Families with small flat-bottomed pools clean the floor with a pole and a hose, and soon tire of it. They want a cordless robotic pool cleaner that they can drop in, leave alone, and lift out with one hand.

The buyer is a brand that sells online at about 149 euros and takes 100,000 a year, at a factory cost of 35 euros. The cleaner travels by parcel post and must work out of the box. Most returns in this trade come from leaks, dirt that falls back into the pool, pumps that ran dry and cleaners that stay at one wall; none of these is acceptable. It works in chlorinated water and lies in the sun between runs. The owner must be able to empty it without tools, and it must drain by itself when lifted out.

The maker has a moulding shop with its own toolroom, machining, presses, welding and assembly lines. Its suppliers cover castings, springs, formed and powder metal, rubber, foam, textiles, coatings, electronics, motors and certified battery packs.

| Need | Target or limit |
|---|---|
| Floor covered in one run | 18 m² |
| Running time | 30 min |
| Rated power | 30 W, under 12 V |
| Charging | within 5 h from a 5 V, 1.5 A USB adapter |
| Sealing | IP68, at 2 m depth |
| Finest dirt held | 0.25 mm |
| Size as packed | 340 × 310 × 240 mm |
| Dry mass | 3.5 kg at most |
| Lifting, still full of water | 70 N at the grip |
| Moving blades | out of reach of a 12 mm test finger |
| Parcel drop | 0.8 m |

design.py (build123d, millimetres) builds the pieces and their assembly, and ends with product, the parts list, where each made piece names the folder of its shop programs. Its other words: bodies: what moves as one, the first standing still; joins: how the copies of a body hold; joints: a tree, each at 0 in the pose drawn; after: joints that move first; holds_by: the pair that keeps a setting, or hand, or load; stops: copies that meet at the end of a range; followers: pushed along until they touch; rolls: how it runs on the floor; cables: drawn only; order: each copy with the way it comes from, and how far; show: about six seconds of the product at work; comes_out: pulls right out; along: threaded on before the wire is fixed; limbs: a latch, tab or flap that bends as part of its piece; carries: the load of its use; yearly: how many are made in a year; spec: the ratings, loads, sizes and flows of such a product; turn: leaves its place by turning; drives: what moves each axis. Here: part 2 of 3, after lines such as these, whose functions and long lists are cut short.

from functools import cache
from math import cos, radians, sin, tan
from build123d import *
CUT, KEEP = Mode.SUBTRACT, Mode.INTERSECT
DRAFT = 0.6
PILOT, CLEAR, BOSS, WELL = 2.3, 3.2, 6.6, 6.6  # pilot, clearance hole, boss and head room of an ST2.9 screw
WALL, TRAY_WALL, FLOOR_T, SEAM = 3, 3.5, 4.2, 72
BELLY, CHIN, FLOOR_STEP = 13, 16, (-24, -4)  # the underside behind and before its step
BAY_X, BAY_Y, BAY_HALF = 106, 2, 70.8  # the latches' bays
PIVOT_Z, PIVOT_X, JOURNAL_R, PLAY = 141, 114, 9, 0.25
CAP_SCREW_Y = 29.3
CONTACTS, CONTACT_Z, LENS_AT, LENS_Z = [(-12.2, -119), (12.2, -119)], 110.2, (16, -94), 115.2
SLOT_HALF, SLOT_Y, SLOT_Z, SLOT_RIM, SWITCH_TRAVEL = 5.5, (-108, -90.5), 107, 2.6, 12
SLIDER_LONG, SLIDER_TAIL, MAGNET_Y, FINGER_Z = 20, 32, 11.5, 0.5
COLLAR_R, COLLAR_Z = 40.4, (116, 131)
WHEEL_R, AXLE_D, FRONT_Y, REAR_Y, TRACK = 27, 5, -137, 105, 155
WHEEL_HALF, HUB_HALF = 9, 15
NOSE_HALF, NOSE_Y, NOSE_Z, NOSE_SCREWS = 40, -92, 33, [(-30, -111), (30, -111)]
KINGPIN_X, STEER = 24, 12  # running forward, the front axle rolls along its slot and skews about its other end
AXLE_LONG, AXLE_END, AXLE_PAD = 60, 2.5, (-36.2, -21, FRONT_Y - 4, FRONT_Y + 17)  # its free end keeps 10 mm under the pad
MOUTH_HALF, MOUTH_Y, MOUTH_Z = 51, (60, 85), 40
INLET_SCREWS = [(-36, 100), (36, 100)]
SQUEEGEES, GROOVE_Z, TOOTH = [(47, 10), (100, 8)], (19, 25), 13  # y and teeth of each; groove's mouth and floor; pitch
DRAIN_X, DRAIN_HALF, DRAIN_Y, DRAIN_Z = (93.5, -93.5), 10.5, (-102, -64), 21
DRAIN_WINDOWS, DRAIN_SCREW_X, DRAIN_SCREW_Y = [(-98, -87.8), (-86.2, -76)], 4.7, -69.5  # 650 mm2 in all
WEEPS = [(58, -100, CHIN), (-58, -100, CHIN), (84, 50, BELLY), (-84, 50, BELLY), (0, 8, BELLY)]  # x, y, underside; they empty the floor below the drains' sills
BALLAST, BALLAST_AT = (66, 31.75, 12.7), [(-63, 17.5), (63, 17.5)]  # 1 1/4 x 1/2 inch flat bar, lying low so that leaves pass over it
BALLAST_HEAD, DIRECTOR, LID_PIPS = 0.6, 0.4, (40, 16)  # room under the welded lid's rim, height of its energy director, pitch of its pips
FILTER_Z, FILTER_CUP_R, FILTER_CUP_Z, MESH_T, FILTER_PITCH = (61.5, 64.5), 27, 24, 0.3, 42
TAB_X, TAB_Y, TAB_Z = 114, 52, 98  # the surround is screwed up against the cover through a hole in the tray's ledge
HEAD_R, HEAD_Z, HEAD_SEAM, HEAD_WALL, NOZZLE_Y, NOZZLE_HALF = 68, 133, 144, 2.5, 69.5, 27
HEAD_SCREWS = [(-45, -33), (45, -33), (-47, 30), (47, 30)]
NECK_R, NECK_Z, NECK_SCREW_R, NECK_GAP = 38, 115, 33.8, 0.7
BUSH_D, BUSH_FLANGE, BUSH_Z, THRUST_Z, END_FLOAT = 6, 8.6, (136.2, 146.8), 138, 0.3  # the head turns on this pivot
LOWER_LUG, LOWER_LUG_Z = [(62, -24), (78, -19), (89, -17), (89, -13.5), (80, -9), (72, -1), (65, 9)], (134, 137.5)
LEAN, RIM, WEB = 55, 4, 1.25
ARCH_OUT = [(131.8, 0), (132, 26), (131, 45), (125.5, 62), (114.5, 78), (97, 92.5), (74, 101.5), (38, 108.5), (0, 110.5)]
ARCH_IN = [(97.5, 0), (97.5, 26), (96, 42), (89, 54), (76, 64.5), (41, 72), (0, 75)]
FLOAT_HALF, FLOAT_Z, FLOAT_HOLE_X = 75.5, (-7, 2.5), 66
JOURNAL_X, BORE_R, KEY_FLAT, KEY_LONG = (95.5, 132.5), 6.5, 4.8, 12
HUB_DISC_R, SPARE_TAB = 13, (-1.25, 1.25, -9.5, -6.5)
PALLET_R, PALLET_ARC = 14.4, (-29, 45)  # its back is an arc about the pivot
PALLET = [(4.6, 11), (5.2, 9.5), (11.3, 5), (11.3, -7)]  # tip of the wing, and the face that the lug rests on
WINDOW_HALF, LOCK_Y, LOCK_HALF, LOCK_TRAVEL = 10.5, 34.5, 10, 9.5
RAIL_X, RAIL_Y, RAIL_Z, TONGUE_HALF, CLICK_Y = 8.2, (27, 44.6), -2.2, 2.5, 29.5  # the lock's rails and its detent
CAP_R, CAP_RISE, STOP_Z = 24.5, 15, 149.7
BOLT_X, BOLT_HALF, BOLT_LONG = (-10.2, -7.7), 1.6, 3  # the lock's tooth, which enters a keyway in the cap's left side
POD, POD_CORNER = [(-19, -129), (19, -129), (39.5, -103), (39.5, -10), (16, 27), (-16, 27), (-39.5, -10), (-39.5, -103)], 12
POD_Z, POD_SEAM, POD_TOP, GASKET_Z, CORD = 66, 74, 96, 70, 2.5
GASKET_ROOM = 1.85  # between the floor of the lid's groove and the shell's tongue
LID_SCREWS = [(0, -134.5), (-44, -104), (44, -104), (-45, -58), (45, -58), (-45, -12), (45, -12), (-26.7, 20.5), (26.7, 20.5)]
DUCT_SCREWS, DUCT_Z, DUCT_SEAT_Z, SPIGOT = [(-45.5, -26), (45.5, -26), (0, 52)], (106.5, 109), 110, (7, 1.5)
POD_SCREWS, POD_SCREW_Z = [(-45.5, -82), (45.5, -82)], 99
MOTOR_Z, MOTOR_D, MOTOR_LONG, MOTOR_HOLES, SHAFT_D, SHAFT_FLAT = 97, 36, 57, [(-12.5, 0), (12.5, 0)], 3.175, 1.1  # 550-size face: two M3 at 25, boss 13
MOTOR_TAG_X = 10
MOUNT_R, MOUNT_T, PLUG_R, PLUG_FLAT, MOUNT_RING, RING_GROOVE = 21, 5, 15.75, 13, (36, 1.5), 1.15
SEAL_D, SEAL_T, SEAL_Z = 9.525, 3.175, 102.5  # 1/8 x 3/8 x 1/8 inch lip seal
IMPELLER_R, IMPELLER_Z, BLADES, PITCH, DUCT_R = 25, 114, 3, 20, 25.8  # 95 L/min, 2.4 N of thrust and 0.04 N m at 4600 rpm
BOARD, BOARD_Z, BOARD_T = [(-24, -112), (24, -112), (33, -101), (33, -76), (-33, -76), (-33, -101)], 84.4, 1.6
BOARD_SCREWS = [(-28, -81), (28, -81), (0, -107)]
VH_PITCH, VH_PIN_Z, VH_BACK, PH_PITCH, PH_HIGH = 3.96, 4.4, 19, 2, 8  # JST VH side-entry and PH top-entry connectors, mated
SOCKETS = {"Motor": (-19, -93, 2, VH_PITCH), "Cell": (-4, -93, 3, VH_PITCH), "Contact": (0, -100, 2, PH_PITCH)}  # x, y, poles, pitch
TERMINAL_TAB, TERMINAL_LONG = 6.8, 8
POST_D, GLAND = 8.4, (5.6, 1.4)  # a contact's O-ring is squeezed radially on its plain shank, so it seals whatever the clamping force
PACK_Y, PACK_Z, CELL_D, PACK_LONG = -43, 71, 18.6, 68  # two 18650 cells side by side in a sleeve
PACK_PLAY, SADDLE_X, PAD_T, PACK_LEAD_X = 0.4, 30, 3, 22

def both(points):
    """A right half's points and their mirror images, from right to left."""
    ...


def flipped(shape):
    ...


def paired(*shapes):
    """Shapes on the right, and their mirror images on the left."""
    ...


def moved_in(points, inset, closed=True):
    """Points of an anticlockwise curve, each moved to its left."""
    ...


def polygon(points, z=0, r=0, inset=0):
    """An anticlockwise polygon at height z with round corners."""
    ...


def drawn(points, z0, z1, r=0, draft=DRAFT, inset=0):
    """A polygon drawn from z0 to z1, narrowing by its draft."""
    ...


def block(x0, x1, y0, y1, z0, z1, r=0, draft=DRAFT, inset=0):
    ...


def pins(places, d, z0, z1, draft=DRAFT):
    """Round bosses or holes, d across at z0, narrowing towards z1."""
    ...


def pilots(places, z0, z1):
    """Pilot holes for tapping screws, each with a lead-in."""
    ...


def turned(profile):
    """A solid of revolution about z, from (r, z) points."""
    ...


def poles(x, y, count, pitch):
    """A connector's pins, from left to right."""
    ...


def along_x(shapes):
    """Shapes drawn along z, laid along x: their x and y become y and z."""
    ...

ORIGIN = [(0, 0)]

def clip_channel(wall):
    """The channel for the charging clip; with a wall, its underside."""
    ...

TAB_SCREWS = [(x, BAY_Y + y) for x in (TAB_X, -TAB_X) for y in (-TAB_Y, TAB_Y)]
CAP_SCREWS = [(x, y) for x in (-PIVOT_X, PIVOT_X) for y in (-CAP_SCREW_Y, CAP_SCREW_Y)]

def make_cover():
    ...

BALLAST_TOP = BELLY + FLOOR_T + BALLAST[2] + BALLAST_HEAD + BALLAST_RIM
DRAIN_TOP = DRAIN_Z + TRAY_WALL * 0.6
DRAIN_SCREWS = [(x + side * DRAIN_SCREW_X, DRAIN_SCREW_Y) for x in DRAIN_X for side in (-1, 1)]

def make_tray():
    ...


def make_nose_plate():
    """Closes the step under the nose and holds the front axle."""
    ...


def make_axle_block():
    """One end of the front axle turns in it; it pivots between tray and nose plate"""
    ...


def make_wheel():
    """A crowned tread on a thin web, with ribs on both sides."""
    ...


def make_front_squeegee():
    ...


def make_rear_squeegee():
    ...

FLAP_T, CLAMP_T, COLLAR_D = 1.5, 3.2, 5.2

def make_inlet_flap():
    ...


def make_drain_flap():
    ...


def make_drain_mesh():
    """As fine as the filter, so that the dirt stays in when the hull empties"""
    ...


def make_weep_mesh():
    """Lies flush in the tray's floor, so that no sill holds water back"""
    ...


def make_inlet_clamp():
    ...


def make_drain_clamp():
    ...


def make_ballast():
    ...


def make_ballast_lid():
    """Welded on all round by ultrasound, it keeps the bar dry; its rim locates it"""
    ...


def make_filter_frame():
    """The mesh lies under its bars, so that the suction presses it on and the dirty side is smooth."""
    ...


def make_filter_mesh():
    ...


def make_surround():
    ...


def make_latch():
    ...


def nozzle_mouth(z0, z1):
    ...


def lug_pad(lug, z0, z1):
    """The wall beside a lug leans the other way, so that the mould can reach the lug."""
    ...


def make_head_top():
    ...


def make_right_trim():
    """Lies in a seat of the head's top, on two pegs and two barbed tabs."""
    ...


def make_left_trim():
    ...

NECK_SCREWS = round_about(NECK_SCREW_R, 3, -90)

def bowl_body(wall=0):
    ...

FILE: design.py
def make_head_bowl():
    floor = HEAD_Z + HEAD_WALL
    with BuildPart() as bowl:
        add(bowl_body())
        add(bowl_body(HEAD_WALL), mode=CUT)
        add(nozzle_mouth(HEAD_SEAM + 1, floor + 0.6), mode=CUT)
        add(turned([(NECK_R - 2.6, HEAD_Z), (NECK_R - 2.4, NECK_Z), (NECK_R - 0.7, NECK_Z), (NECK_R - 0.2, NECK_Z + 0.8), (NECK_R, HEAD_Z)]))
        add(pins(NECK_SCREWS, BOSS, HEAD_Z, NECK_Z) + pins(HEAD_SCREWS, WELL + 4.4, floor, HEAD_SEAM - 1))
        add(drawn(LOWER_LUG, *LOWER_LUG_Z, 0, 0).cut(bowl_body(HEAD_WALL / 2)))
        add(lug_pad(LOWER_LUG, LOWER_LUG_Z[1], HEAD_SEAM).cut(bowl_body(HEAD_WALL / 2)))
        add(pins(ORIGIN, 2 * (DUCT_R + 3.2), HEAD_Z, floor, 0), mode=CUT)
        add(pilots(NECK_SCREWS, NECK_Z, HEAD_Z), mode=CUT)
        add(pins(HEAD_SCREWS, WELL, HEAD_Z, HEAD_SEAM - 5.5) + pins(HEAD_SCREWS, CLEAR, HEAD_Z, HEAD_SEAM, 0) + pins(HEAD_SCREWS, BOSS + 0.1, HEAD_SEAM - 3, HEAD_SEAM, -5), mode=CUT)
    return bowl.part


def make_slip_ring():
    """The idle head rests on its flange; round the neck it only closes the gap and takes knocks"""
    with BuildPart() as ring:
        with BuildSketch(Plane.XZ):
            Polygon((NECK_R + NECK_GAP, HEAD_Z - 0.6), (NECK_R + NECK_GAP + 0.15, COLLAR_Z[0] + 0.5), (COLLAR_R - 0.6, COLLAR_Z[0] + 0.5), (COLLAR_R - 0.35, COLLAR_Z[0] + 1.3), (COLLAR_R - 0.18, COLLAR_Z[1]),
                    (COLLAR_R + 3, COLLAR_Z[1]), (COLLAR_R + 3, HEAD_Z), (NECK_R + NECK_GAP + 0.6, HEAD_Z), align=None)
        revolve(axis=Axis.Z)
    return ring.part


def make_pivot_bush():
    """Screwed to the head's top, it turns in the duct's hub and takes the pump's lift (6 N) and the jet's push (2.4 N) near the axis:
    at a friction of 0.3 that costs 10 N mm of the 43 N mm or more that the vanes give"""
    (low, high), r, face = BUSH_Z, BUSH_D / 2, THRUST_Z - END_FLOAT
    with BuildPart() as bush:
        with BuildSketch(Plane.XZ):
            Polygon((1.5, low), (BUSH_FLANGE / 2, low), (BUSH_FLANGE / 2, face), (r, face), (r - 0.08, high - 0.4), (r - 0.4, high), (1.6, high), align=None)
        revolve(axis=Axis.Z)
    return bush.part


def make_retaining_ring():
    """Screwed under the head's neck, it runs 1 mm clear of the collar and bears only if the cleaner is lifted by its head"""
    with BuildPart() as ring:
        with BuildSketch():
            Circle(COLLAR_R + 2.8)
            Circle(DUCT_R + 3.6, mode=CUT)
            with Locations(NECK_SCREWS):
                Circle(CLEAR / 2, mode=CUT)
        extrude(amount=-2.5)
    return ring.part


# ---------------------------------------------------------------- handle
def arch(inset, z):
    """The handle's outline."""
    outer = Edge.make_spline([Vector(p.X, p.Y if p.Y > 1 else -inset, z) for p in moved_in(both(ARCH_OUT), inset, False)], parameters=list(range(17)))
    inner = Edge.make_spline([Vector(p.X, p.Y if p.Y > 1 else -inset, z) for p in moved_in(both(ARCH_IN), -inset, False)], parameters=list(range(13)))
    return Wire([outer, Edge.make_line(outer @ 1, inner @ 1), inner, Edge.make_line(inner @ 0, outer @ 0)])


def band(*levels):
    return Solid.make_loft([arch(inset, z) for inset, z in levels], True)


def float_zone(inset, z0, z1, draft=1):
    return drawn([(-FLOAT_HALF - 3, 45), (FLOAT_HALF + 3, 45), (FLOAT_HALF - 3, 120), (-FLOAT_HALF + 3, 120)], z0, z1, 0, draft, inset)


def make_handle():
    back, lid = FLOAT_Z
    with BuildPart() as handle:
        add(band((1, -RIM), (0.3, -RIM + 1), (0, 0), (0.3, RIM - 1), (1, RIM)))
        add([band((2.9, way * WEB), (2.5, way * (RIM + 1))) for way in (1, -1)], mode=CUT)
        # the float: a tub in the middle of the arch
        add(band((1.2, back), (0.5, back + 1), (0.1, -1)) & float_zone(0, 0, back))
        add(band((1.5, 0), (1.5, lid)) & float_zone(0, 0, lid))
        add(float_zone(-0.3, lid, RIM + 1), mode=CUT)
        add(band((2.7, back + 2.2), (2.5, lid + 1)) & float_zone(2.4, lid + 1, back), mode=CUT)
        # two holes in its inner edge let the water in and out round the foam
        add(paired(block(FLOAT_HOLE_X - 2.5, FLOAT_HOLE_X + 2.5, 60, 74, lid + 1, 0.2, 0, 3)), mode=CUT)
        # each leg forks round its cap; rails in the window carry the lock
        add(paired(block(PIVOT_X - 15.5, PIVOT_X + 15.5, *RAIL_Y, 0, RAIL_Z, 0, 0)))
        add(paired(block(PIVOT_X - WINDOW_HALF, PIVOT_X + WINDOW_HALF, -5, RAIL_Y[0], -RIM, RIM, 0, 0), block(PIVOT_X - RAIL_X, PIVOT_X + RAIL_X, 0, RAIL_Y[1], -RIM, RIM, 0, 0)), mode=CUT)
        # between the rails a sprung tongue clicks behind either end of the lock's cam
        with BuildSketch(Plane.YZ.offset(PIVOT_X), Plane.YZ.offset(-PIVOT_X)):
            y = CLICK_Y
            Polygon((y - 1.2, -WEB), (RAIL_Y[1], -WEB), (RAIL_Y[1], WEB), (y + 0.9, WEB), (y + 0.2, WEB + 0.7), (y - 0.2, WEB + 0.7), (y - 1.2, WEB - 0.3), align=None)
        extrude(amount=TONGUE_HALF, both=True)
        journal = along_x(pins(ORIGIN, 2 * JOURNAL_R, *JOURNAL_X, 0))[0]
        journal = journal.fillet(0.8, journal.edges().filter_by(GeomType.CIRCLE))
        bore = along_x(pins(ORIGIN, 2 * BORE_R + 0.7, JOURNAL_X[1], JOURNAL_X[0], 0.54))[0].cut(along_x([block(KEY_FLAT + 0.15, 9, -9, 9, JOURNAL_X[0] + KEY_LONG, JOURNAL_X[0] - 1, 0, -DRAFT)])[0])
        add([journal, flipped(journal)])
        add([bore, flipped(bore)], mode=CUT)
    return handle.part


def make_float_lid():
    lid = FLOAT_Z[1]
    with BuildPart() as cover:
        add(band((0.2, lid), (0.35, lid + 1.2), (1.2, lid + 2.2)) & float_zone(0, lid, lid + 3))
        add((band((2.8, lid - 1.2), (2.7, lid)) & float_zone(2.7, lid, lid - 2)).cut(band((4.1, lid - 2), (4.1, lid)) & float_zone(4.1, lid, lid - 3)))
    return cover.part


def make_float():
    """Closed-cell foam"""
    with BuildPart() as foam:
        add(band((3, 0), (3, 6)) & float_zone(2.6, 0, 6, 0))
    return foam.part


LOCK_TOP, LOCK_END = 6.5, 2.2
LOCK_HOOK, LOCK_HOOK_HALF = [(6.6, 5), (6.8, -4.6), (7.9, -4.6), (9, -2.9), (9, RAIL_Z - 0.1), (8.08, RAIL_Z - 0.1), (8, 5)], 6.5


def make_handle_lock():
    """Pushed out, its end meets the cap's stops; pushed in, its tooth enters the cap's keyway and parks the handle upright."""
    foot, roof, end = WEB + 0.1, LOCK_TOP - 1.8, LOCK_END - LOCK_HALF
    with BuildPart() as lock:
        add(block(-11.2, 11.2, -LOCK_HALF, LOCK_HALF, foot, LOCK_TOP, 1, 2))
        add([block(-9.4, 9.4, end, LOCK_HALF - 1.6, foot, roof, 0, 1), block(-3, 3, 0, LOCK_HALF, foot, foot + 1, 0, 0)], mode=CUT)
        with Locations([(0, y, LOCK_TOP - 0.3) for y in (-5, -2.2, 0.6, 3.4, 6.2)]):
            Box(11, 1.2, 1.4)
        # the end frame with its tooth, two stops for the window's end, and two sprung hooks that snap under the rails
        add([block(-7.9, 7.9, -LOCK_HALF, end, foot, -LOCK_TOP), *paired(block(5.9, 7.98, LOCK_HALF - 2.2, LOCK_HALF - 0.2, roof + 0.3, RAIL_Z))])
        add(paired(block(1.2, 5.8, -LOCK_HALF - 1, end + 0.3, -3.5, roof, 0, 0)), mode=CUT)
        tooth = block(*BOLT_X, -LOCK_HALF - BOLT_LONG, end, -BOLT_HALF, BOLT_HALF, 0, 0)
        add(tooth.chamfer(0.5, None, tooth.faces().sort_by(Axis.Y)[0].edges()))
        with BuildSketch(Plane.XZ):
            Polygon(*LOCK_HOOK, align=None)
            mirror(about=Plane.YZ)
        extrude(amount=LOCK_HOOK_HALF, both=True)
        add(paired(block(8, 9.4, -LOCK_HOOK_HALF - 0.7, LOCK_HOOK_HALF + 0.7, roof, LOCK_TOP + 1, 0, 0)) + [block(-4, 0, -1.6, 0, roof, LOCK_TOP + 1, 0, 0)], mode=CUT)
        # the cam that the handle's tongue rides over
        with BuildSketch(Plane.YZ):
            y0, y1 = CLICK_Y - LOCK_Y + 1.3, CLICK_Y - LOCK_Y + LOCK_TRAVEL - 1.3
            run = 1 / tan(radians(30))
            Polygon((y0, foot), (y1, foot), (y1 + run, foot + 1), (y1 + run + 0.1, roof), (y0 - run - 0.1, roof), (y0 - run, foot + 1), align=None)
        extrude(amount=0.9, both=True)
    return lock.part


def make_hub_stop():
    """The escapement, keyed into a journal: each swing of the handle lets the head on by half a turn."""
    with BuildPart() as stop:
        with BuildSketch():
            Circle(HUB_DISC_R)
        extrude(amount=-2.5)
        # Under way the upper lug rests inside the pallet, and leaves as the handle rises past 14 degrees. Half a turn on it waits
        # on the other hub's wing, until the water leans the handle 29 degrees the new way. The wing falls toward its tip, so the lug's
        # push helps that swing: 0.15 m/s arms it. The small tab backs the pallet up on the lower lug.
        heel, back, knee = ((PALLET_R * cos(radians(a)), PALLET_R * sin(radians(a))) for a in (PALLET_ARC[0], 0, PALLET_ARC[1]))
        with BuildSketch() as pallet:
            with BuildLine():
                ThreePointArc(heel, back, knee)
                Polyline(knee, *PALLET, heel)
            make_face()
        extrude(amount=11.5, dir=(0, 0, -1), taper=DRAFT)
        add(block(*SPARE_TAB, 0, -11.5))
        # a hollow plug with a flat; a finger in the flat snaps behind the end of the journal's key
        add(turned([(0, 0), (BORE_R - 0.04, 0), (BORE_R - 0.14, 9.4), (BORE_R - 0.6, 10), (0, 10)]) & block(-9, KEY_FLAT, -9, 9, 0, 10))
        add([*pins(ORIGIN, 2 * BORE_R - 3.6, 10, 0), block(0, 9, -2.6, 2.6, 10, 0)], mode=CUT)
        with BuildSketch(Plane.XZ):
            face, catch = KEY_FLAT, KEY_LONG + 0.05
            Polygon((face - 1.7, 0), (face, 0), (face, catch), (face + 0.8, catch), (face + 0.8, catch + 0.5), (face - 0.1, catch + 2.4), (face - 1.1, catch + 2.4), align=None)
        finger = extrude(amount=2, both=True, mode=Mode.PRIVATE)
        add(finger & block(0, 9, -1.6, 1.6, 0, 20))
    return stop.part


def cap_body(wall=0):
    with BuildPart() as body:
        with BuildSketch(Plane.YZ):
            with Locations((0, CAP_RISE - CAP_R)):
                Circle(CAP_R - wall)
        extrude(amount=12, both=True)
        add(block(-9.9, 9.9, -30, 30, -wall / 3, 20, 0, 1.5, wall), mode=KEEP)
        if not wall:
            fillet([e for e in body.edges() if e.bounding_box().max.Z > 10], 1.5)
    return body.part


def keyway(grow=0):
    return block(-12, BOLT_X[1] + 0.6, -BOLT_HALF - 0.2, BOLT_HALF + 0.2, CAP_RISE - BOLT_LONG - 0.5, CAP_RISE + 1, 0, -1, -grow)


def make_pivot_cap():
    with BuildPart() as cap:
        add(cap_body())
        for side in (-1, 1):
            post = block(-4.6, 4.6, *sorted((side * 25.6, side * 33.2)), 0, 10, 0, 3)
            add(post.fillet(1.2, [e for e in post.edges() if e.center().Z > 1]))
            add(block(-2, 2, *sorted((side * 17, side * 27)), 0, STOP_Z - PIVOT_Z, 0, 2))
        add(cap_body(2.4), mode=CUT)
        # the keyway for the lock's tooth, and its backing
        add(block(-8.4, BOLT_X[1] + 2.4, -BOLT_HALF - 2, BOLT_HALF + 2, CAP_RISE - 1.6, JOURNAL_R - 1))
        add(keyway(), mode=CUT)
        add(along_x(pins(ORIGIN, 2 * (JOURNAL_R + PLAY), -12, 12, 0)), mode=CUT)
        add(pilots([(0, -CAP_SCREW_Y), (0, CAP_SCREW_Y)], 0, 8), mode=CUT)
    return cap.part


# ---------------------------------------------------------------- pod and pump
def pod_prism(inset, z0, z1, draft=DRAFT):
    return drawn(POD, z0, z1, POD_CORNER, draft, inset)


@cache
def pod_body(wall=0):
    with BuildPart() as body:
        add(pod_prism(wall, POD_SEAM - wall, POD_TOP - wall, 1))
        fillet(body.faces().sort_by(Axis.Z)[-1].edges(), 4 - wall)
        add(pins(ORIGIN, 46 - 2 * wall, POD_TOP - wall - 1, MOTOR_Z + WALL - wall, 8))
    return body.part


def web(screw, to, z0, z1, t=2.2):
    """A rib from a boss towards a point."""
    way = Vector(to) - Vector(screw)
    return Location(Plane((*screw, 0), way)) * block(0, way.length, -t / 2, t / 2, z0, z1)


def towards_pod(x, y):
    wall = polygon(POD, 0, POD_CORNER, 1.5).outer_wire()
    near = wall.closest_points(Vertex(x, y, 0))[0]
    return near.X, near.Y


DETENT_X, DETENT_Y, RAIL_GAP = 8.2, 30, 7.2  # the tips of the noses on the slider's two fingers, and the rails' faces
TOWERS = [(p, DUCT_Z[0]) for p in DUCT_SCREWS] + [(p, POD_SCREW_Z) for p in POD_SCREWS]


def detent(y, z0, z1, play=0):
    """A nose with flanks of 35 degrees, which draw the slider home and hold it with 3 N; with play, its notch."""
    tip, half = DETENT_X + play, 0.1 + 1.5 / tan(radians(35))
    return drawn([(tip - 2.5, y - half), (tip - 1.5, y - half), (tip, y - 0.1), (tip, y + 0.1), (tip - 1.5, y + half), (tip - 2.5, y + half)], z0, z1, 0, 0)


def pack_outline(play=0):
    with BuildSketch(Plane.YZ) as outline:
        SlotOverall(2 * (CELL_D + play), CELL_D)
    return outline.sketch


def motor_plug(play=0):
    """The part of the motor's mount that passes the pod's roof; two flats key it."""
    return pins(ORIGIN, 2 * (PLUG_R + play), 0, WALL, 0)[0] & block(-20, 20, -PLUG_FLAT - play, PLUG_FLAT + play, 0, WALL, 0, 0)


def make_pod_shell():
    roof, dome, middle = POD_TOP - WALL, MOTOR_Z + WALL, PACK_Z + CELL_D / 2
    with BuildPart() as saddles:
        add(paired(block(SADDLE_X - 1, SADDLE_X + 1, PACK_Y - CELL_D - 2.8, PACK_Y + CELL_D + 2.8, roof, middle - 4)))
        with Locations((0, PACK_Y, middle)):
            add(extrude(pack_outline(PACK_PLAY), amount=PACK_LONG, both=True, mode=Mode.PRIVATE), mode=CUT)
        add(block(-50, 50, PACK_Y - CELL_D - PACK_PLAY, PACK_Y + CELL_D + PACK_PLAY, middle, middle - 5, 0, -12), mode=CUT)
        add(paired(*[block(PACK_LONG / 2 + PACK_PLAY, 38, y - 0.9, y + 0.9, roof, middle - 4) for y in (PACK_Y - CELL_D / 2, PACK_Y + CELL_D / 2)]))
    with BuildPart() as fence:  # it meets the rim of the cover's slot, so that the pump draws no water in by the switch
        add(block(-9.3, 9.3, SLOT_Y[0] - 3.2, SLOT_Y[1] + SLOT_RIM, POD_TOP, SLOT_Z - 0.2))
        add([block(-RAIL_GAP, RAIL_GAP, SLOT_Y[0] - 1.2, SLOT_Y[1] + 5, POD_TOP, SLOT_Z, 0, -DRAFT), clip_channel(WALL + 0.4)], mode=CUT)
    with BuildPart() as pod:
        add(pod_body())
        add(pins(LID_SCREWS, BOSS + 0.2, POD_SEAM, POD_SEAM + 11.5) + [web(p, towards_pod(*p), POD_SEAM, POD_SEAM + 10) for p in LID_SCREWS])
        for place, top in TOWERS:
            add(pins([place], WELL + 4.2, POD_SEAM, top) + [web(place, towards_pod(*place), POD_SEAM, POD_TOP - 5, 2.6)])
        # spigots that centre the duct on the impeller
        wide, high = SPIGOT
        add(pins(DUCT_SCREWS, wide, DUCT_Z[0], DUCT_Z[0] + high - 0.5, 0) + pins(DUCT_SCREWS, wide, DUCT_Z[0] + high - 0.5, DUCT_Z[0] + high, 45))
        add(pod_body(WALL), mode=CUT)
        add(pod_prism(0.2, POD_SEAM, GASKET_Z + GASKET_ROOM, 0).cut(pod_prism(WALL - 0.2, POD_SEAM, GASKET_Z, 0)))
        # posts for contacts and lens, fence and rails for the switch
        add(pins(CONTACTS, POST_D, POD_TOP, CONTACT_Z) + pins([LENS_AT], 10.2, POD_TOP, LENS_Z - 2) + [fence.part])
        notches = [detent(SLOT_Y[0] + DETENT_Y + y, POD_TOP, POD_TOP + 3, 0.1) for y in (0, SWITCH_TRAVEL)]
        add(paired(block(RAIL_GAP, 9.6, SLOT_Y[1], SLOT_Y[0] + DETENT_Y + SWITCH_TRAVEL + 4, POD_TOP, POD_TOP + 3, 0, 0).cut(*notches)))
        # bosses for the board, saddles and end ribs for the cells
        add(pins(BOARD_SCREWS, BOSS, roof, BOARD_Z + BOARD_T) + [saddles.part])
        # hole and groove for the motor's mount, pockets for O-rings, the lamp's well, screw holes
        r = sum(MOUNT_RING) / 2
        add([Pos(0, 0, MOTOR_Z) * motor_plug(0.1), turned([(r - 1, dome - RING_GROOVE), (r + 1, dome - RING_GROOVE), (r + 1.05, dome), (r - 1.05, dome)])], mode=CUT)
        add(pins(CONTACTS, 4.5, roof, CONTACT_Z, 0.5) + pins(CONTACTS, GLAND[0], CONTACT_Z, CONTACT_Z - GLAND[1], 0), mode=CUT)
        add(pins([LENS_AT], 6.2, LENS_Z - 2, roof), mode=CUT)
        add(pilots(LID_SCREWS, POD_SEAM, POD_SEAM + 9.5) + pilots(BOARD_SCREWS, BOARD_Z + BOARD_T, roof + 1.4), mode=CUT)
        for place, top in TOWERS:
            add(pins([place], WELL + 0.3, POD_SEAM, top - WALL) + pins([place], CLEAR, top - WALL, top + high, 0), mode=CUT)
    return pod.part


def make_motor_mount():
    """Carries the motor and its two seals, and leads its 7 W of heat into the pump's inflow. The motor's screws clamp metal on metal;
    the pod's roof lies between the flange and the motor's face."""
    seat, top, bore = SEAL_Z - MOTOR_Z, SEAL_Z - MOTOR_Z + 2 * SEAL_T + 0.6, SEAL_D / 2 - 0.1
    with BuildPart() as mount:
        plug = motor_plug()
        add(plug.chamfer(0.4, None, plug.faces().sort_by(Axis.Z)[0].edges()))
        with BuildSketch(Plane.XZ):
            Polygon((0, WALL), (MOUNT_R, WALL), (MOUNT_R, MOUNT_T - 0.8), (MOUNT_R - 0.8, MOUNT_T), (8.3, MOUNT_T), (6.6, MOUNT_T + 1.7), (6.5, top), (0, top), align=None)
        revolve(axis=Axis.Z)
        # seats for the motor's boss and the seals, each with a lead-in
        with BuildSketch(Plane.XZ):
            Polygon((0, 0), (6.95, 0), (6.55, 0.4), (6.55, 4.3), (2.3, 4.3), (2.3, seat), (bore, seat), (bore + 0.03, top - 0.6), (bore + 0.35, top), (0, top), align=None)
        revolve(axis=Axis.Z, mode=CUT)
        add(pins(MOTOR_HOLES, CLEAR, 0, MOUNT_T, 0) + pins(MOTOR_HOLES, 5.3, MOUNT_T, MOUNT_T - 0.8, 0), mode=CUT)
    return mount.part


CUP_Z, EAR_Z = MOTOR_Z - MOTOR_LONG - 9, POD_SEAM - 4.2


def gasket_line():
    return polygon(POD, 0, POD_CORNER, WALL / 2).outer_wire()

def make_pod_lid():
    floor = POD_Z + WALL
    with BuildPart() as lid:
        add(pod_prism(-2.2, POD_SEAM, POD_Z, 1))
        add(pins(LID_SCREWS, BOSS + 1.4, POD_SEAM, EAR_Z) + [web(p, towards_pod(*p), POD_SEAM, EAR_Z, 7) for p in LID_SCREWS])
        add(pins(ORIGIN, MOTOR_D + 10.5, POD_Z, CUP_Z - WALL + 0.5, 1))
        add(pod_prism(WALL + 2, POD_SEAM, floor, 1), mode=CUT)
        add(pod_prism(-0.2, POD_SEAM, GASKET_Z).cut(pod_prism(WALL + 0.2, POD_SEAM, GASKET_Z, -DRAFT)), mode=CUT)
        add(pins(ORIGIN, MOTOR_D + 5.5, floor, CUP_Z, 1), mode=CUT)
        # pairs of nibs hold the gasket in its groove
        path = gasket_line()
        nibs = [path @ t + (path % t).cross(Vector(0, 0, side * (CORD / 2 + 0.5))) for t in ((k + 0.5) / 12 for k in range(12)) for side in (-1, 1)]
        add(pins([(p.X, p.Y) for p in nibs], 1.2, GASKET_Z, GASKET_Z + 1.7, 0))
        add(pins(LID_SCREWS, CLEAR + 0.1, POD_SEAM, EAR_Z), mode=CUT)
    return lid.part


def make_pod_gasket():
    with BuildPart() as gasket:
        path = gasket_line()
        with BuildSketch(Plane(path @ 0, z_dir=path % 0)):
            Circle(CORD / 2)
        sweep(path=path)
    return gasket.part


def make_cell_pad():
    """The lid squeezes it by a third, and so presses the pack into its saddles."""
    with BuildPart() as pad:
        with BuildSketch():
            RectangleRounded(50, 16, 2)
        extrude(amount=PAD_T)
    return pad.part


def make_lens():
    with BuildPart() as lens:
        with BuildSketch(Plane.XZ):
            Polygon((0, 0), (4.3, 0), (4.9, -0.6), (4.9, -2), (3, -2), (2.95, -4.6), (2.6, -5), (1.7, -5), (1.6, -2.2), (0, -2.2), align=None)
        revolve(axis=Axis.Z)
    return lens.part


def make_switch_slider():
    """Its magnet closes the board's reed switch through the pod's roof; two sprung fingers click into the rails at both ends.
    Its tail makes the guide longer than the knob is high, so that it doesn't cock."""
    top, long = SLOT_Z - POD_TOP - 0.2, SLIDER_LONG
    with BuildPart() as slider:
        add(block(-7, 7, 0.1, long, 0, top, 0.8, 1))
        add(paired(block(5.7, 6.7, long - 1, DETENT_Y, FINGER_Z, 3.2, 0, 0), detent(DETENT_Y, FINGER_Z, 3.2)))
        add(block(-3, 3, long - 1, SLIDER_TAIL, 0, top, 0.8))
        add(block(-1.6, 1.6, long, SLIDER_TAIL - 1.5, 0, top - 2), mode=CUT)
        knob = block(-5.1, 5.1, 0.3, 5.3, top, top + 16.5, 1.2, 1)
        add(knob.fillet(0.9, knob.faces().sort_by(Axis.Z)[-1].edges()))
        add(block(-5.4, 5.4, 1.7, long - 1.8, 0, top - 2, 0, 1), mode=CUT)
        add(block(-3.2, 3.2, 1.9, 3.7, top - 2, top + 14.5), mode=CUT)
        add([*pins([(0, MAGNET_Y)], 8.8, top - 2, 0), block(-5.8, 5.8, MAGNET_Y - 0.8, MAGNET_Y + 0.8, top - 2, 0)])
        # seat for the magnet
        add(pins([(0, MAGNET_Y)], 5.91, 0, 3.05, 0) + pins([(0, MAGNET_Y)], 5, 3.05, top - 2), mode=CUT)
    return slider.part


EAR_SLOT = 0.6  # the duct's sockets are this much longer than wide: they centre it however cover, duct and pod shrink


def ear_slots(wide, z0, z1, draft=DRAFT):
    """A slot at each ear of the duct that points at the pump's axis, narrowing towards z1."""
    with BuildSketch() as slot:
        SlotCenterToCenter(EAR_SLOT, wide)
    faces = [Plane((x, y, z0), (x, y, 0), (0, 0, z1 - z0)) * slot.face() for x, y in DUCT_SCREWS]
    return [Solid.extrude_taper(face, (0, 0, z1 - z0), draft) if draft else Solid.extrude(face, (0, 0, z1 - z0)) for face in faces]


def make_duct():
    low, high = DUCT_Z
    top = HEAD_Z + HEAD_WALL
    with BuildPart() as duct:
        with BuildSketch(Plane.XZ):
            with BuildLine():
                bell = RadiusArc((DUCT_R + 4, low), (DUCT_R + 0.1, low + 4), 4)
                Polyline(bell @ 1, (DUCT_R - 0.15, top), (DUCT_R + 2.2, top), (DUCT_R + 2.5, high + 1.5), (DUCT_R + 4, high), (DUCT_R + 10, high), (DUCT_R + 10, low), bell @ 0)
            make_face()
        revolve(axis=Axis.Z)
        with BuildSketch(Plane.XY.offset(low)):
            for x, y in DUCT_SCREWS:
                SlotCenterPoint((x * 0.85, y * 0.85), (x, y), 11)
            Circle(DUCT_R + 6, mode=CUT)
        extrude(amount=high - low)
        # each ear has a socket for a boss of the cover, and under it one for a spigot of the pod
        rim = DUCT_SEAT_Z + 2.5
        add(ear_slots(10.2, high, rim))
        add(ear_slots(BOSS + 0.2, DUCT_SEAT_Z, rim, -DRAFT) + ear_slots(BOSS + 1.6, rim, rim - 0.8, 45), mode=CUT)
        add(ear_slots(SPIGOT[0] + 0.15, low, low + SPIGOT[1], 0) + ear_slots(CLEAR, low, rim, 0), mode=CUT)
        # finger guard
        with BuildSketch(Plane.XY.offset(top)):
            Circle(16)
            Circle(14.4, mode=CUT)
            with PolarLocations(DUCT_R / 2 + 1, 6):
                Rectangle(DUCT_R, 1.6)
        extrude(amount=-2.5)
        # the hub in which the head turns, with a gusset on each spoke
        bore, pocket, end = BUSH_D / 2 + 0.1, BUSH_FLANGE / 2 + 0.5, BUSH_Z[1] - 0.8
        add(turned([(0, top - 2.5), (6.7, top - 2.5), (6.7, top), (6.6, THRUST_Z + 1.5), (5.1, THRUST_Z + 3), (5, end), (0, end)]))
        with PolarLocations(0, 6):
            add(Solid.make_loft([polygon([(4, -t), (x, -t), (x, t), (4, t)], z).outer_wire() for x, t, z in ((DUCT_R + 1, 0.8, top), (7, 0.7, THRUST_Z + 1.5))], True))
        add(turned([(0, top - 2.5), (pocket + 0.1, top - 2.5), (pocket, THRUST_Z), (bore + 0.3, THRUST_Z), (bore, THRUST_Z + 0.3), (bore - 0.08, end), (0, end)]), mode=CUT)
    return duct.part


BLADE_SPAN, BLADE_Z, BLADE_T, HUB_R, HUB_HIGH = 40, 2.5, (2, 1.4), 4.4, 12  # thickness at the root and at the tip
BLADE_FORM = [(0, 0.3), (0.04, 0.6), (0.12, 0.85), (0.25, 1), (0.4, 0.98), (0.6, 0.88), (0.8, 0.76), (0.96, 0.65), (1, 0.45)]  # share of the chord from the nose, share of the thickness


def helical(stations, tip):
    """A left-hand helical sector through radial sections: share of the chord, then the heights under and over the pitch line at root and tip."""
    sections = []
    for share, root, end in stations:
        turn = BLADE_SPAN * share
        corners = ((HUB_R - 1.2, -root[0]), (tip, -end[0]), (tip, end[1]), (HUB_R - 1.2, root[1]))
        sections.append(Rot(0, 0, -turn) * Wire.make_polygon([(r, 0, BLADE_Z + PITCH * turn / 360 + z) for r, z in corners]))
    return Solid.make_loft(sections)


def blade():
    """A round nose, and a tail that tapers to the thinnest wall that fills."""
    return helical([(share, *[(t * full / 2,) * 2 for t in BLADE_T]) for share, full in BLADE_FORM], IMPELLER_R)


def under_blade(more=0):
    return helical([(share, (14, 0), (14, 0)) for share, _ in BLADE_FORM], IMPELLER_R + more)


def make_impeller():
    """Turns anticlockwise, so that its swirl helps the head round."""
    with BuildPart() as impeller:
        with BuildSketch(Plane.XZ):
            Polygon((0, 0), (HUB_R, 0), (HUB_R, 1.5), (HUB_R - 0.2, HUB_HIGH - 0.5), (HUB_R - 0.7, HUB_HIGH), (0, HUB_HIGH), align=None)
        revolve(axis=Axis.Z)
        with PolarLocations(0, BLADES):
            add(blade())
            # under a blade the hub's draft leans the other way
            add(under_blade() & pins(ORIGIN, 2 * HUB_R + 0.2, 0, HUB_HIGH, -1)[0])
        # pressed onto the shaft's flat, which drives it; it lies between two circlips, and the lower one takes the 7 N of thrust
        add(pins(ORIGIN, SHAFT_D - 0.03, 0, HUB_HIGH, 0)[0] & block(-3, SHAFT_FLAT - 0.01, -3, 3, 0, HUB_HIGH, 0, 0), mode=CUT)
        add(pins(ORIGIN, SHAFT_D + 0.6, 0, 0.9, 45), mode=CUT)
    return impeller.part


def make_board():
    with BuildPart() as board:
        with BuildSketch():
            Polygon(*BOARD, align=None)
            with Locations(BOARD_SCREWS):
                Circle(CLEAR / 2, mode=CUT)
            for socket in SOCKETS.values():
                with Locations(poles(*socket)):
                    Circle(0.85 if socket[3] == VH_PITCH else 0.375, mode=CUT)
        extrude(amount=BOARD_T)
    return board.part


# ---------------------------------------------------------------- bought parts
def make_motor_can():
    with BuildPart() as can:
        add(turned([(1.6, 4), (6.5, 4), (6.5, 0), (MOTOR_D / 2 - 1, 0), (MOTOR_D / 2, -1), (MOTOR_D / 2, -MOTOR_LONG), (6.5, -MOTOR_LONG), (6.5, -MOTOR_LONG - 4), (1.6, -MOTOR_LONG - 4),
                    (1.6, -MOTOR_LONG + 2), (12, -MOTOR_LONG + 2), (12, -7), (1.6, -7)]))
        with Locations([(side * MOTOR_TAG_X, 0, -MOTOR_LONG - 2.5) for side in (-1, 1)]):
            Box(0.6, 3.5, 5)
        add(pins(MOTOR_HOLES, 3, 0, -6, 0), mode=CUT)
    return can.part


CIRCLIP, GROOVE_WIDE = (2.3, 6, 0.6), 0.64  # DIN 6799: groove, outside, thickness
CIRCLIP_Z = (IMPELLER_Z - CIRCLIP[2], IMPELLER_Z + HUB_HIGH + 0.1)


def make_motor_rotor():
    seat, tip = IMPELLER_Z - MOTOR_Z, CIRCLIP_Z[1] + 2.6 - MOTOR_Z
    with BuildPart() as rotor:
        r = SHAFT_D / 2
        add(turned([(0, tip), (r - 0.45, tip), (r, tip - 0.9), (r, -7.2), (11.5, -7.2), (11.5, -MOTOR_LONG + 2.2), (r, -MOTOR_LONG + 2.2), (r, -MOTOR_LONG - 4), (0, -MOTOR_LONG - 4)]))
        add(block(SHAFT_FLAT, 3, -3, 3, seat, tip + 1, 0, 0), mode=CUT)
        for z in CIRCLIP_Z:
            add(Pos(0, 0, z - MOTOR_Z) * make_ring(CIRCLIP[0], 4, GROOVE_WIDE), mode=CUT)
    return rotor.part


def make_circlip():
    groove, outside, thick = CIRCLIP
    with BuildPart() as clip:
        with BuildSketch():
            Circle(outside / 2)
            Circle(groove / 2, mode=CUT)
            Rectangle(outside, 1.94, align=(Align.MIN, Align.CENTER), mode=CUT)
        extrude(amount=thick)
    return clip.part


def make_shaft_seal():
    """Its open side, which the pressure closes onto the shaft, looks up to the water."""
    with BuildPart() as seal:
        r, out = SHAFT_D / 2, SEAL_D / 2
        add(turned([(r + 0.5, 0), (out, 0), (out, SEAL_T), (out - 1, SEAL_T), (out - 1, 1.2), (r + 1.2, 1.2), (r + 1, SEAL_T - 0.3), (r, SEAL_T - 0.3), (r, 1.6)]))
    return seal.part


def make_cell_pack():
    with BuildPart() as pack:
        extrude(pack_outline(), amount=PACK_LONG / 2, both=True)
    return pack.part


def make_desiccant():
    with BuildPart() as bag:
        Box(40, 14, 4, align=(Align.CENTER, Align.CENTER, Align.MIN))
        fillet(bag.edges(), 1.5)
    return bag.part


def make_ring_terminal():
    """Its crimp barrel is bent down beside the nut."""
    with BuildPart() as terminal:
        with BuildSketch():
            Circle(4)
            Rectangle(TERMINAL_TAB + 0.4, 3, align=(Align.MIN, Align.CENTER))
            Circle(2.15, mode=CUT)
        extrude(amount=-0.8)
        add(block(TERMINAL_TAB - 0.4, TERMINAL_TAB + 0.4, -1.5, 1.5, 0, -TERMINAL_LONG + 3, 0, 0))
        add(pins([(TERMINAL_TAB, 0)], 2.2, -TERMINAL_LONG + 3.5, -TERMINAL_LONG, 0))
    return terminal.part


def make_vh_socket(count):
    """Hangs under the board; its pins point to +y."""
    half = count * VH_PITCH / 2
    with BuildPart() as socket:
        add(block(-half, half, 2.5, 5.7, 0, -8.5, 0, 0))
        add(paired(block(half - 1.1, half, -2, 2.5, 0, -4, 0, 0)) + [block(1 - half, half - 1, 5.7, 11.9, -7.7, -8.5, 0, 0)])
        with Locations(poles(0, 0, count, VH_PITCH)):
            add([block(-0.57, 0.57, -0.57, 0.57, 3.4, -VH_PIN_Z, 0, 0), block(-0.57, 0.57, -0.57, 13.4, 0.57 - VH_PIN_Z, -0.57 - VH_PIN_Z, 0, 0)])
    return socket.part


def make_vh_plug(count):
    half = count * VH_PITCH / 2
    with BuildPart() as plug:
        add(block(-half, half, 5.7, VH_BACK, -0.8, -7.6, 0, 0))
        with Locations(poles(0, 0, count, VH_PITCH)):
            add(block(-0.56, 0.56, 5.7, 14, 0.56 - VH_PIN_Z, -0.56 - VH_PIN_Z, 0, 0), mode=CUT)
    return plug.part


def make_ph_socket():
    with BuildPart() as socket:
        add(block(-2.95, 2.95, -1.7, 2.8, 0, -6, 0, 0))
        add(block(-2.4, 2.4, -1.2, 2.3, -1.2, -6, 0, 0), mode=CUT)
        add(pins(poles(0, 0, 2, PH_PITCH), 0.6, -0.5, 3.4, 0))
    return socket.part


def make_ph_plug():
    with BuildPart() as plug:
        add([block(-2.41, 2.41, -1.21, 2.31, -1.2, -6.1, 0, 0), block(-2.9, 2.9, -1.7, 2.8, -6.1, -PH_HIGH, 0, 0)])
    return plug.part


def make_screw(d, length, head, high, point=False):
    """A pan or button head with its recess."""
    with BuildPart() as screw:
        with BuildSketch(Plane.XZ):
            with BuildLine():
                tip = [(d / 2, -length + 0.8 * d), (0.3, -length)] if point else [(d / 2, -length + 0.4), (d / 2 - 0.4, -length)]
                Polyline((head / 2, high * (0.15 if d == 4 else 0.5)), (head / 2, 0), (d / 2, 0), *tip, (0, -length), (0, high), (head * 0.22, high))
                RadiusArc((head * 0.22, high), (head / 2, high * (0.15 if d == 4 else 0.5)), head * 0.55)
            make_face()
        revolve(axis=Axis.Z)
        with BuildSketch(Plane.XY.offset(high)):
            if d == 4:
                RegularPolygon(1.25, 6, major_radius=False)
            else:
                Rectangle(head * 0.5, 0.7)
                Rectangle(0.7, head * 0.5)
        extrude(amount=-1.3, mode=CUT)
    return screw.part


def make_flanged_screw(d, length, head, high, flange):
    """ISO 7380-2: its flange closes an O-ring's pocket."""
    with BuildPart() as screw:
        add(make_screw(d, length, head, high))
        add(pins(ORIGIN, flange, 0, d / 5, 0))
    return screw.part


def make_ring(bore, outside, high):
    with BuildPart() as ring:
        with BuildSketch():
            Circle(outside / 2)
            Circle(bore / 2, mode=CUT)
        extrude(amount=high)
    return ring.part


def make_nut(d, flats, high):
    with BuildPart() as nut:
        with BuildSketch():
            RegularPolygon(flats / 2, 6, major_radius=False)
            Circle(d / 2, mode=CUT)
        extrude(amount=high)
    return nut.part


def make_o_ring(bore, cord):
    with BuildPart() as ring:
        Torus((bore + cord) / 2, cord / 2)
    return ring.part


def make_round(d, length, edge):
    with BuildPart() as pin:
        Cylinder(d / 2, length, align=(Align.CENTER, Align.CENTER, Align.MIN))
        chamfer(pin.edges().filter_by(GeomType.CIRCLE), edge)
    return pin.part


# ---------------------------------------------------------------- assembly
def up(x, y, z):
    """Upside down, as a screw driven upwards."""
    return Location((x, y, z), (180, 0, 0))


def spot(a, r):
    return [round(v, 3) for v in (a * Pos(*r)).position]


SIDES = [Pos(0, BAY_Y), Pos(0, BAY_Y) * Rot(0, 0, 180)]
HANDLE = Location((0, 0, PIVOT_Z), (90 - LEAN, 0, 0))
LOCKS = [HANDLE * Pos(side * PIVOT_X, LOCK_Y) for side in (1, -1)]
HUBS = [HANDLE * Location(Plane((side * JOURNAL_X[0], 0, 0), (0, 1, 0), (side, 0, 0))) for side in (1, -1)]
ALONG_X, SCREW_LENGTHS = Rot(0, 90, 0), (9.5, 13, 19, 25)
NUT_Z = POD_TOP - WALL - 2.5  # under a contact's wave washer and thin nut
UNDER_BOARD = {name: Pos(x, y, BOARD_Z) for name, (x, y, *_) in SOCKETS.items()}

if __name__ == "__main__":
    short, middle, longer, long = (make_screw(2.9, length, 5.5, 2.4, True) for length in SCREW_LENGTHS)
    wheel, latch, surround, cap, lock, hub = make_wheel(), make_latch(), make_surround(), make_pivot_cap(), make_handle_lock(), make_hub_stop()
    assembly = Compound(children=[
        Location() * make_tray(),  # Tray-1
        Location() * make_nose_plate(),  # Nose plate-1
        *[up(x, y, NOSE_Z - 2.5) * short for x, y in NOSE_SCREWS],  # Nose screw
        Pos(KINGPIN_X, FRONT_Y, WHEEL_R) * make_axle_block(),  # Axle block-1
        Pos(KINGPIN_X + AXLE_END - AXLE_LONG, FRONT_Y, WHEEL_R) * ALONG_X * make_round(AXLE_D, AXLE_LONG, 0.5),  # Front axle-1
        Pos(-HUB_HALF - 1.2, FRONT_Y, WHEEL_R) * ALONG_X * make_ring(AXLE_D - 0.06, 10, 1),  # Axle clip-1
        *[Pos(side * TRACK / 2 - 22.5, REAR_Y, WHEEL_R) * ALONG_X * make_round(AXLE_D, 45, 0.5) for side in (1, -1)],  # Rear axle
        *[Pos(x + dx, REAR_Y, WHEEL_R) * ALONG_X * make_ring(5.3, 10, 1) for x in (TRACK / 2, -TRACK / 2) for dx in (HUB_HALF + 0.1, -HUB_HALF - 1.1)],  # Axle washer
        *[Pos(x, y, WHEEL_R) * ALONG_X * wheel for x, y in ((0, FRONT_Y), (TRACK / 2, REAR_Y), (-TRACK / 2, REAR_Y))],  # Wheel
        Pos(0, SQUEEGEES[0][0]) * make_front_squeegee(),  # Front squeegee-1
        Pos(0, SQUEEGEES[1][0]) * make_rear_squeegee(),  # Rear squeegee-1
        Pos(0, 0, MOUTH_Z) * make_inlet_flap(),  # Inlet flap-1
        up(0, INLET_SCREWS[0][1], MOUTH_Z + CLAMP_T) * make_inlet_clamp(),  # Inlet clamp-1
        *[Pos(x, y, MOUTH_Z + CLAMP_T) * middle for x, y in INLET_SCREWS],  # Inlet screw
        *[Pos(x, 0, DRAIN_TOP) * make_drain_mesh() for x in DRAIN_X],  # Drain mesh
        *[Pos(x, y, z + FLOOR_T - MESH_T) * make_weep_mesh() for x, y, z in WEEPS],  # Weep mesh
        *[Pos(x, 0, DRAIN_Z - FLAP_T) * make_drain_flap() for x in DRAIN_X],  # Drain flap
        *[Pos(x, DRAIN_SCREW_Y, DRAIN_Z - CLAMP_T) * make_drain_clamp() for x in DRAIN_X],  # Drain clamp
        *[up(x, y, DRAIN_Z - CLAMP_T) * middle for x, y in DRAIN_SCREWS],  # Drain screw
        *[Pos(x, y, BELLY + FLOOR_T) * make_ballast() for x, y in BALLAST_AT],  # Ballast
        *[Pos(x, y, BALLAST_TOP + DIRECTOR) * make_ballast_lid() for x, y in BALLAST_AT],  # Ballast lid
        Location() * make_filter_frame(),  # Filter frame-1
        Pos(0, 0, FILTER_Z[0] - MESH_T) * make_filter_mesh(),  # Filter mesh-1
        Location() * make_cover(),  # Cover-1
        *[side * surround for side in SIDES],  # Surround
        *[side * latch for side in SIDES],  # Latch
        *[up(x, y, TAB_Z - 2.5) * long for x, y in TAB_SCREWS],  # Surround screw
        Location() * make_slip_ring(),  # Slip ring-1
        Location() * make_head_bowl(),  # Head bowl-1
        Location() * make_head_top(),  # Head top-1
        Location() * make_right_trim(),  # Right trim-1
        Location() * make_left_trim(),  # Left trim-1
        *[up(x, y, HEAD_SEAM - 5.5) * short for x, y in HEAD_SCREWS],  # Head screw
        Pos(0, 0, NECK_Z) * make_retaining_ring(),  # Retaining ring-1
        *[up(x, y, NECK_Z - 2.5) * short for x, y in NECK_SCREWS],  # Neck screw
        HANDLE * make_handle(),  # Handle-1
        HANDLE * Pos(0, 0, FLOAT_Z[0] + 2.2) * make_float(),  # Float-1
        HANDLE * make_float_lid(),  # Float lid-1
        *[place * lock for place in LOCKS],  # Handle lock
        *[place * hub for place in HUBS],  # Hub stop
        *[Pos(side * PIVOT_X, 0, PIVOT_Z) * cap for side in (1, -1)],  # Pivot cap
        *[up(x, y, PIVOT_Z - WALL) * short for x, y in CAP_SCREWS],  # Cap screw
        Location() * make_duct(),  # Duct-1
        Location() * make_pivot_bush(),  # Pivot bush-1
        up(0, 0, BUSH_Z[0]) * longer,  # Pivot screw-1
        Location() * make_pod_shell(),  # Pod shell-1
        *[up(x, y, DUCT_Z[0] - WALL) * middle for x, y in DUCT_SCREWS],  # Duct screw
        *[up(x, y, POD_SCREW_Z - WALL) * short for x, y in POD_SCREWS],  # Pod screw
        Pos(0, 0, MOTOR_Z + WALL - RING_GROOVE / 2) * make_o_ring(*MOUNT_RING),  # Mount O-ring-1
        Pos(0, 0, MOTOR_Z) * make_motor_mount(),  # Motor mount-1
        *[Pos(0, 0, SEAL_Z + k * SEAL_T) * make_shaft_seal() for k in (0, 1)],  # Shaft seal
        Pos(0, 0, MOTOR_Z) * make_motor_can(),  # Motor can-1
        Pos(0, 0, MOTOR_Z) * make_motor_rotor(),  # Motor rotor-1
        *[Pos(x, y, MOTOR_Z + MOUNT_T - 0.4) * make_o_ring(3, 1) for x, y in MOTOR_HOLES],  # Motor O-ring
        *[Pos(x, y, MOTOR_Z + MOUNT_T) * make_flanged_screw(3, 10, 5.2, 2, 6.9) for x, y in MOTOR_HOLES],  # Motor screw
        *[Pos(0, 0, z) * make_circlip() for z in CIRCLIP_Z],  # Circlip
        Pos(0, 0, IMPELLER_Z) * make_impeller(),  # Impeller-1
        *[Pos(x, y, CONTACT_Z - GLAND[1] + 0.5) * make_o_ring(4, 1) for x, y in CONTACTS],  # Contact O-ring
        *[Pos(x, y, CONTACT_Z) * make_screw(4, 30, 7.6, 2.2) for x, y in CONTACTS],  # Contact
        *[up(x, y, POD_TOP - WALL) * make_ring(4.3, 9, 0.5) for x, y in CONTACTS],  # Contact washer
        *[Pos(x, y, NUT_Z) * make_nut(4, 7, 2) for x, y in CONTACTS],  # Contact thin nut
        *[Pos(x, y, NUT_Z) * Rot(0, 0, 0 if x < 0 else 180) * make_ring_terminal() for x, y in CONTACTS],  # Ring terminal
        *[up(x, y, NUT_Z - 0.8) * make_nut(4, 7, 5) for x, y in CONTACTS],  # Contact nut
        Pos(*LENS_AT, LENS_Z) * make_lens(),  # Lens-1
        Pos(0, SLOT_Y[0], POD_TOP) * make_switch_slider(),  # Switch slider-1
        Pos(0, SLOT_Y[0] + MAGNET_Y, POD_TOP + 0.05) * make_round(6, 3, 0.2),  # Magnet-1
        Pos(0, 0, BOARD_Z) * make_board(),  # Board-1
        *[up(x, y, BOARD_Z) * short for x, y in BOARD_SCREWS],  # Board screw
        UNDER_BOARD["Motor"] * make_vh_socket(2),  # Motor socket-1
        UNDER_BOARD["Motor"] * make_vh_plug(2),  # Motor plug-1
        UNDER_BOARD["Cell"] * make_vh_socket(3),  # Cell socket-1
        UNDER_BOARD["Cell"] * make_vh_plug(3),  # Cell plug-1
        UNDER_BOARD["Contact"] * make_ph_socket(),  # Contact socket-1
        UNDER_BOARD["Contact"] * make_ph_plug(),  # Contact plug-1
        Pos(0, PACK_Y, PACK_Z + CELL_D / 2) * make_cell_pack(),  # Cell pack-1
        Pos(0, PACK_Y, PACK_Z - PAD_T) * make_cell_pad(),  # Cell pad-1
        Pos(0, -84, POD_Z + WALL) * make_desiccant(),  # Desiccant-1
        Pos(0, 0, GASKET_Z + GASKET_ROOM / 2) * make_pod_gasket(),  # Pod gasket-1
        Location() * make_pod_lid(),  # Pod lid-1
        *[up(x, y, EAR_Z) * middle for x, y in LID_SCREWS],  # Lid screw
    ])

LIGHT, DARK, TEAL, WHITE = "#c4c4c2 plastic", "#56565c plastic", "#12899f plastic", "#eeeef0 plastic"
STAINLESS = {"material": "stainless steel 316", "finish": "stainless steel"}
SHORT, MIDDLE, LONGER, LONG = ({"bought": f"TAPPING 2.9x{length}", **STAINLESS} for length in SCREW_LENGTHS)
MOTOR = "brushed DC motor, 550 size, 7.4 V 30 W, 4500 rpm, long stainless shaft with a flat and two circlip grooves"


def made(folder, material, finish, **more):
    return {"folder": folder, "material": material, "finish": finish, **more}


def copies(name, count):
    return [f"{name}-{n + 1}" for n in range(count)]


def put(names, way, travel=30, **more):
    return {"put": [names] if isinstance(names, str) else names, "from": way, "travel": travel, **more}


def first(name):
    return {"put": [name]}


X, Y, Z, LEFT, FORE, DOWN = [1, 0, 0], [0, 1, 0], [0, 0, 1], [-1, 0, 0], [0, -1, 0], [0, 0, -1]
HANDS, HOOK_ROOT = [(1, "right", 1), (2, "left", -1)], 129
WIRE, BEND = 1.8, 5.5  # 0.75 mm2
PLUG_Y, PLUG_Z = SOCKETS["Motor"][1] + VH_BACK, BOARD_Z - VH_PIN_Z


def lead(d, colour, *points):
    return {"d": d, "finish": f"{colour} plastic", "through": [["cover", list(p), list(way)] for p, way in points]}


def motor_leads():
    """Up from the plug, over the cells, down beside the motor and in to its tags."""
    (x0, _), (x1, _) = poles(*SOCKETS["Motor"])
    top, r, foot = PLUG_Z + 2 * BEND, MOTOR_D / 2 + 1.15, MOTOR_Z - MOTOR_LONG + 1
    low, y1 = foot - BEND, -r * sin(radians(30))
    start = lambda x: [((x, PLUG_Y, PLUG_Z), Y), ((x, PLUG_Y + BEND, PLUG_Z + BEND), Z), ((x, PLUG_Y + 2 * BEND, top), Y), ((x, PACK_Y + CELL_D, top), Y)]
    down = lambda x, y: [((x, y - BEND, top), Y), ((x, y, top - BEND), DOWN), ((x, y, foot), DOWN)]
    x2 = -r * cos(radians(30))
    return [lead(WIRE, "black", *start(x0), *down(-r, 0), ((BEND - r, 0, low), X), ((-MOTOR_TAG_X - 0.3, 0, low), X)),
            lead(WIRE, "red", *start(x1), *down(x2, y1), ((x2 + BEND, y1, low), X), ((MOTOR_TAG_X - BEND, y1, low), X), ((MOTOR_TAG_X, y1 + BEND, low), Y), ((MOTOR_TAG_X, -1.75, low), Y))]


def cell_leads():
    """85 mm long, from the pack's far side over its top: the plug is mated while the pack is still outside the shell."""
    top, far = PLUG_Z + 2 * BEND, PACK_Y + CELL_D
    shift = PACK_LEAD_X - SOCKETS["Cell"][0]
    return [lead(WIRE, colour, ((x + shift, far, PLUG_Z), Y), ((x + shift, far + BEND, PLUG_Z + BEND), Z), ((x + shift, far, top), FORE),
                 ((x, PLUG_Y + 2 * BEND, top), FORE), ((x, PLUG_Y + BEND, PLUG_Z + BEND), DOWN), ((x, PLUG_Y, PLUG_Z), FORE))
            for (x, _), colour in zip(poles(*SOCKETS["Cell"]), ("red", "white", "black"))]


def contact_leads():
    """Down from the ring terminals, along the pod's floor and up into the plug."""
    leads, z = [], BOARD_Z - PH_HIGH
    for (x, y), pole, colour in zip(CONTACTS, poles(*SOCKETS["Contact"]), ("black", "red")):
        a, b = Vector(x - TERMINAL_TAB * x / abs(x), y, z), Vector(*pole, z)
        way, drop = (b - a).normalized(), Vector(0, 0, -BEND)
        leads.append(lead(1.2, colour, ((a.X, y, NUT_Z - TERMINAL_LONG), DOWN), (a, DOWN), (a + way * BEND + drop, way), (b - way * BEND + drop, way), (b, Z)))
    return leads


OUTWARD, FACING = [0, sin(radians(LEAN)), cos(radians(LEAN))], [0, -cos(radians(LEAN)), sin(radians(LEAN))]

product = {
    "name": "Cordless jet-driven pool cleaner",
    "yearly": 100000,
    "pieces": {  # every plastic that the sun reaches is a UV-stabilised grade
        "Tray": made("tray", "ASA", DARK),
        "Nose plate": made("nose_plate", "ASA", DARK),
        "Axle block": made("axle_block", "acetal (POM)", DARK),
        "Wheel": made("wheel", "PP", "#66666b plastic"),
        "Front squeegee": made("front_squeegee", "TPE", WHITE),
        "Rear squeegee": made("rear_squeegee", "TPE", WHITE),
        "Inlet flap": made("inlet_flap", "rubber EPDM", "black rubber"),
        "Inlet clamp": made("inlet_clamp", "ASA", DARK),
        "Drain mesh": made("drain_mesh", "fabric", "white fabric"),  # woven polyester; welded, the tray melts through its weave
        "Weep mesh": made("weep_mesh", "fabric", "white fabric"),  # the same cloth
        "Drain flap": made("drain_flap", "rubber EPDM", "black rubber"),
        "Drain clamp": made("drain_clamp", "ASA", DARK),
        "Ballast": made("ballast", "mild steel S235", "black paint"),
        "Ballast lid": made("ballast_lid", "ASA", DARK),
        "Filter frame": made("filter_frame", "PP", WHITE),
        "Filter mesh": made("filter_mesh", "fabric", "white fabric"),  # woven PP monofilament, which welds to its frame
        "Cover": made("cover", "ASA", LIGHT),
        "Surround": made("surround", "ASA", TEAL),
        "Latch": made("latch", "ASA", TEAL),
        "Slip ring": made("slip_ring", "acetal (POM)", LIGHT),
        "Head bowl": made("head_bowl", "ASA", LIGHT),
        "Head top": made("head_top", "ASA", LIGHT),
        "Right trim": made("right_trim", "ASA", TEAL),
        "Left trim": made("left_trim", "ASA", TEAL),
        "Retaining ring": made("retaining_ring", "acetal (POM)", WHITE),
        "Pivot bush": made("pivot_bush", "acetal (POM)", WHITE),
        "Handle": made("handle", "ASA", LIGHT),
        "Float": made("float", "foam", "white foam"),  # closed-cell PE
        "Float lid": made("float_lid", "ASA", LIGHT),
        "Handle lock": made("handle_lock", "acetal (POM)", LIGHT),
        "Hub stop": made("hub_stop", "PBT-GF30", LIGHT),
        "Pivot cap": made("pivot_cap", "ASA", LIGHT),
        "Duct": made("duct", "ABS", DARK),
        "Pod shell": made("pod_shell", "ABS", LIGHT),
        "Motor mount": made("motor_mount", "stainless steel 316", "stainless steel"),
        "Pod lid": made("pod_lid", "ABS", LIGHT),
        "Pod gasket": made("pod_gasket", "silicone", "red rubber"),
        "Impeller": made("impeller", "PP-GF30", "black plastic"),
        "Lens": made("lens", "PC", "#4a4a4a clear"),
        "Switch slider": made("switch_slider", "acetal (POM)", TEAL),
        "Cell pad": made("cell_pad", "foam", "black foam"),
        "Board": made("board", "FR4", "green"),
        "Motor can": {"bought": MOTOR, "finish": "zinc steel", "grams": 165,
                      "threads": [{"male": False, "d": 3, "pitch": 0.5, "from": [x, y, 0], "to": [x, y, -6]} for x, y in MOTOR_HOLES]},
        "Motor rotor": {"bought": MOTOR, "finish": "stainless steel", "grams": 75},
        "Shaft seal": {"bought": "radial lip seal 1/8 x 3/8 x 1/8 inch, stainless garter spring", "material": "rubber NBR", "finish": "black rubber", "grams": 0.4},
        "Cell pack": {"bought": "lithium-ion battery pack, two 18650 cells, 7.4 V 2.5 Ah, with protection and thermistor", "finish": "blue plastic", "grams": 100},
        "Ring terminal": {"bought": "crimp ring terminal M4", "material": "copper", "finish": "tin", "grams": 0.4},
        **{name: {"bought": kind, "material": "PA6", "finish": "white plastic", "grams": grams} for name, kind, grams in (  # PA66 with tinned brass contacts
            ("Motor socket", "connector JST S2P-VH, 10 A", 0.9), ("Motor plug", "connector JST VHR-2N, 10 A", 1), ("Cell socket", "connector JST S3P-VH, 10 A", 1.3),
            ("Cell plug", "connector JST VHR-3N, 10 A", 1.5), ("Contact socket", "connector JST B2B-PH-K, 2 A", 0.15), ("Contact plug", "connector JST PHR-2, 2 A", 0.15))},
        "Magnet": {"bought": "MAGNET 6x3"},  # epoxy-coated against the water
        "Front axle": {"bought": "ISO2338 5x60", **STAINLESS},
        "Axle clip": {"bought": "push-on retaining washer for a 5 mm shaft", **STAINLESS, "grams": 0.4},
        "Rear axle": {"bought": "ISO2338 5x45", **STAINLESS},
        "Axle washer": {"bought": "ISO7089 M5", **STAINLESS},
        "Desiccant": {"bought": "silica gel sachet, 2 g", "material": "card", "finish": "white paper", "grams": 2},
        "Contact": {"bought": "button head screw M4 x 30, threaded over 20", **STAINLESS, "grams": 3.1, "threads": [{"male": True, "d": 4, "pitch": 0.7, "from": [0, 0, -10], "to": [0, 0, -30]}]},
        "Contact washer": {"bought": "DIN137 M4", **STAINLESS},
        "Contact thin nut": {"bought": "ISO4035 M4", **STAINLESS},  # set at 0.15 N m, 9 MPa under the head; the terminal is clamped between the two nuts, not through the plastic
        "Contact nut": {"bought": "ISO10511 M4", **STAINLESS},
        "Contact O-ring": {"bought": "ORING 4x1", "material": "rubber NBR"},
        "Motor O-ring": {"bought": "ORING 3x1", "material": "rubber NBR"},
        "Mount O-ring": {"bought": "ORING 36x1.5", "material": "rubber NBR"},
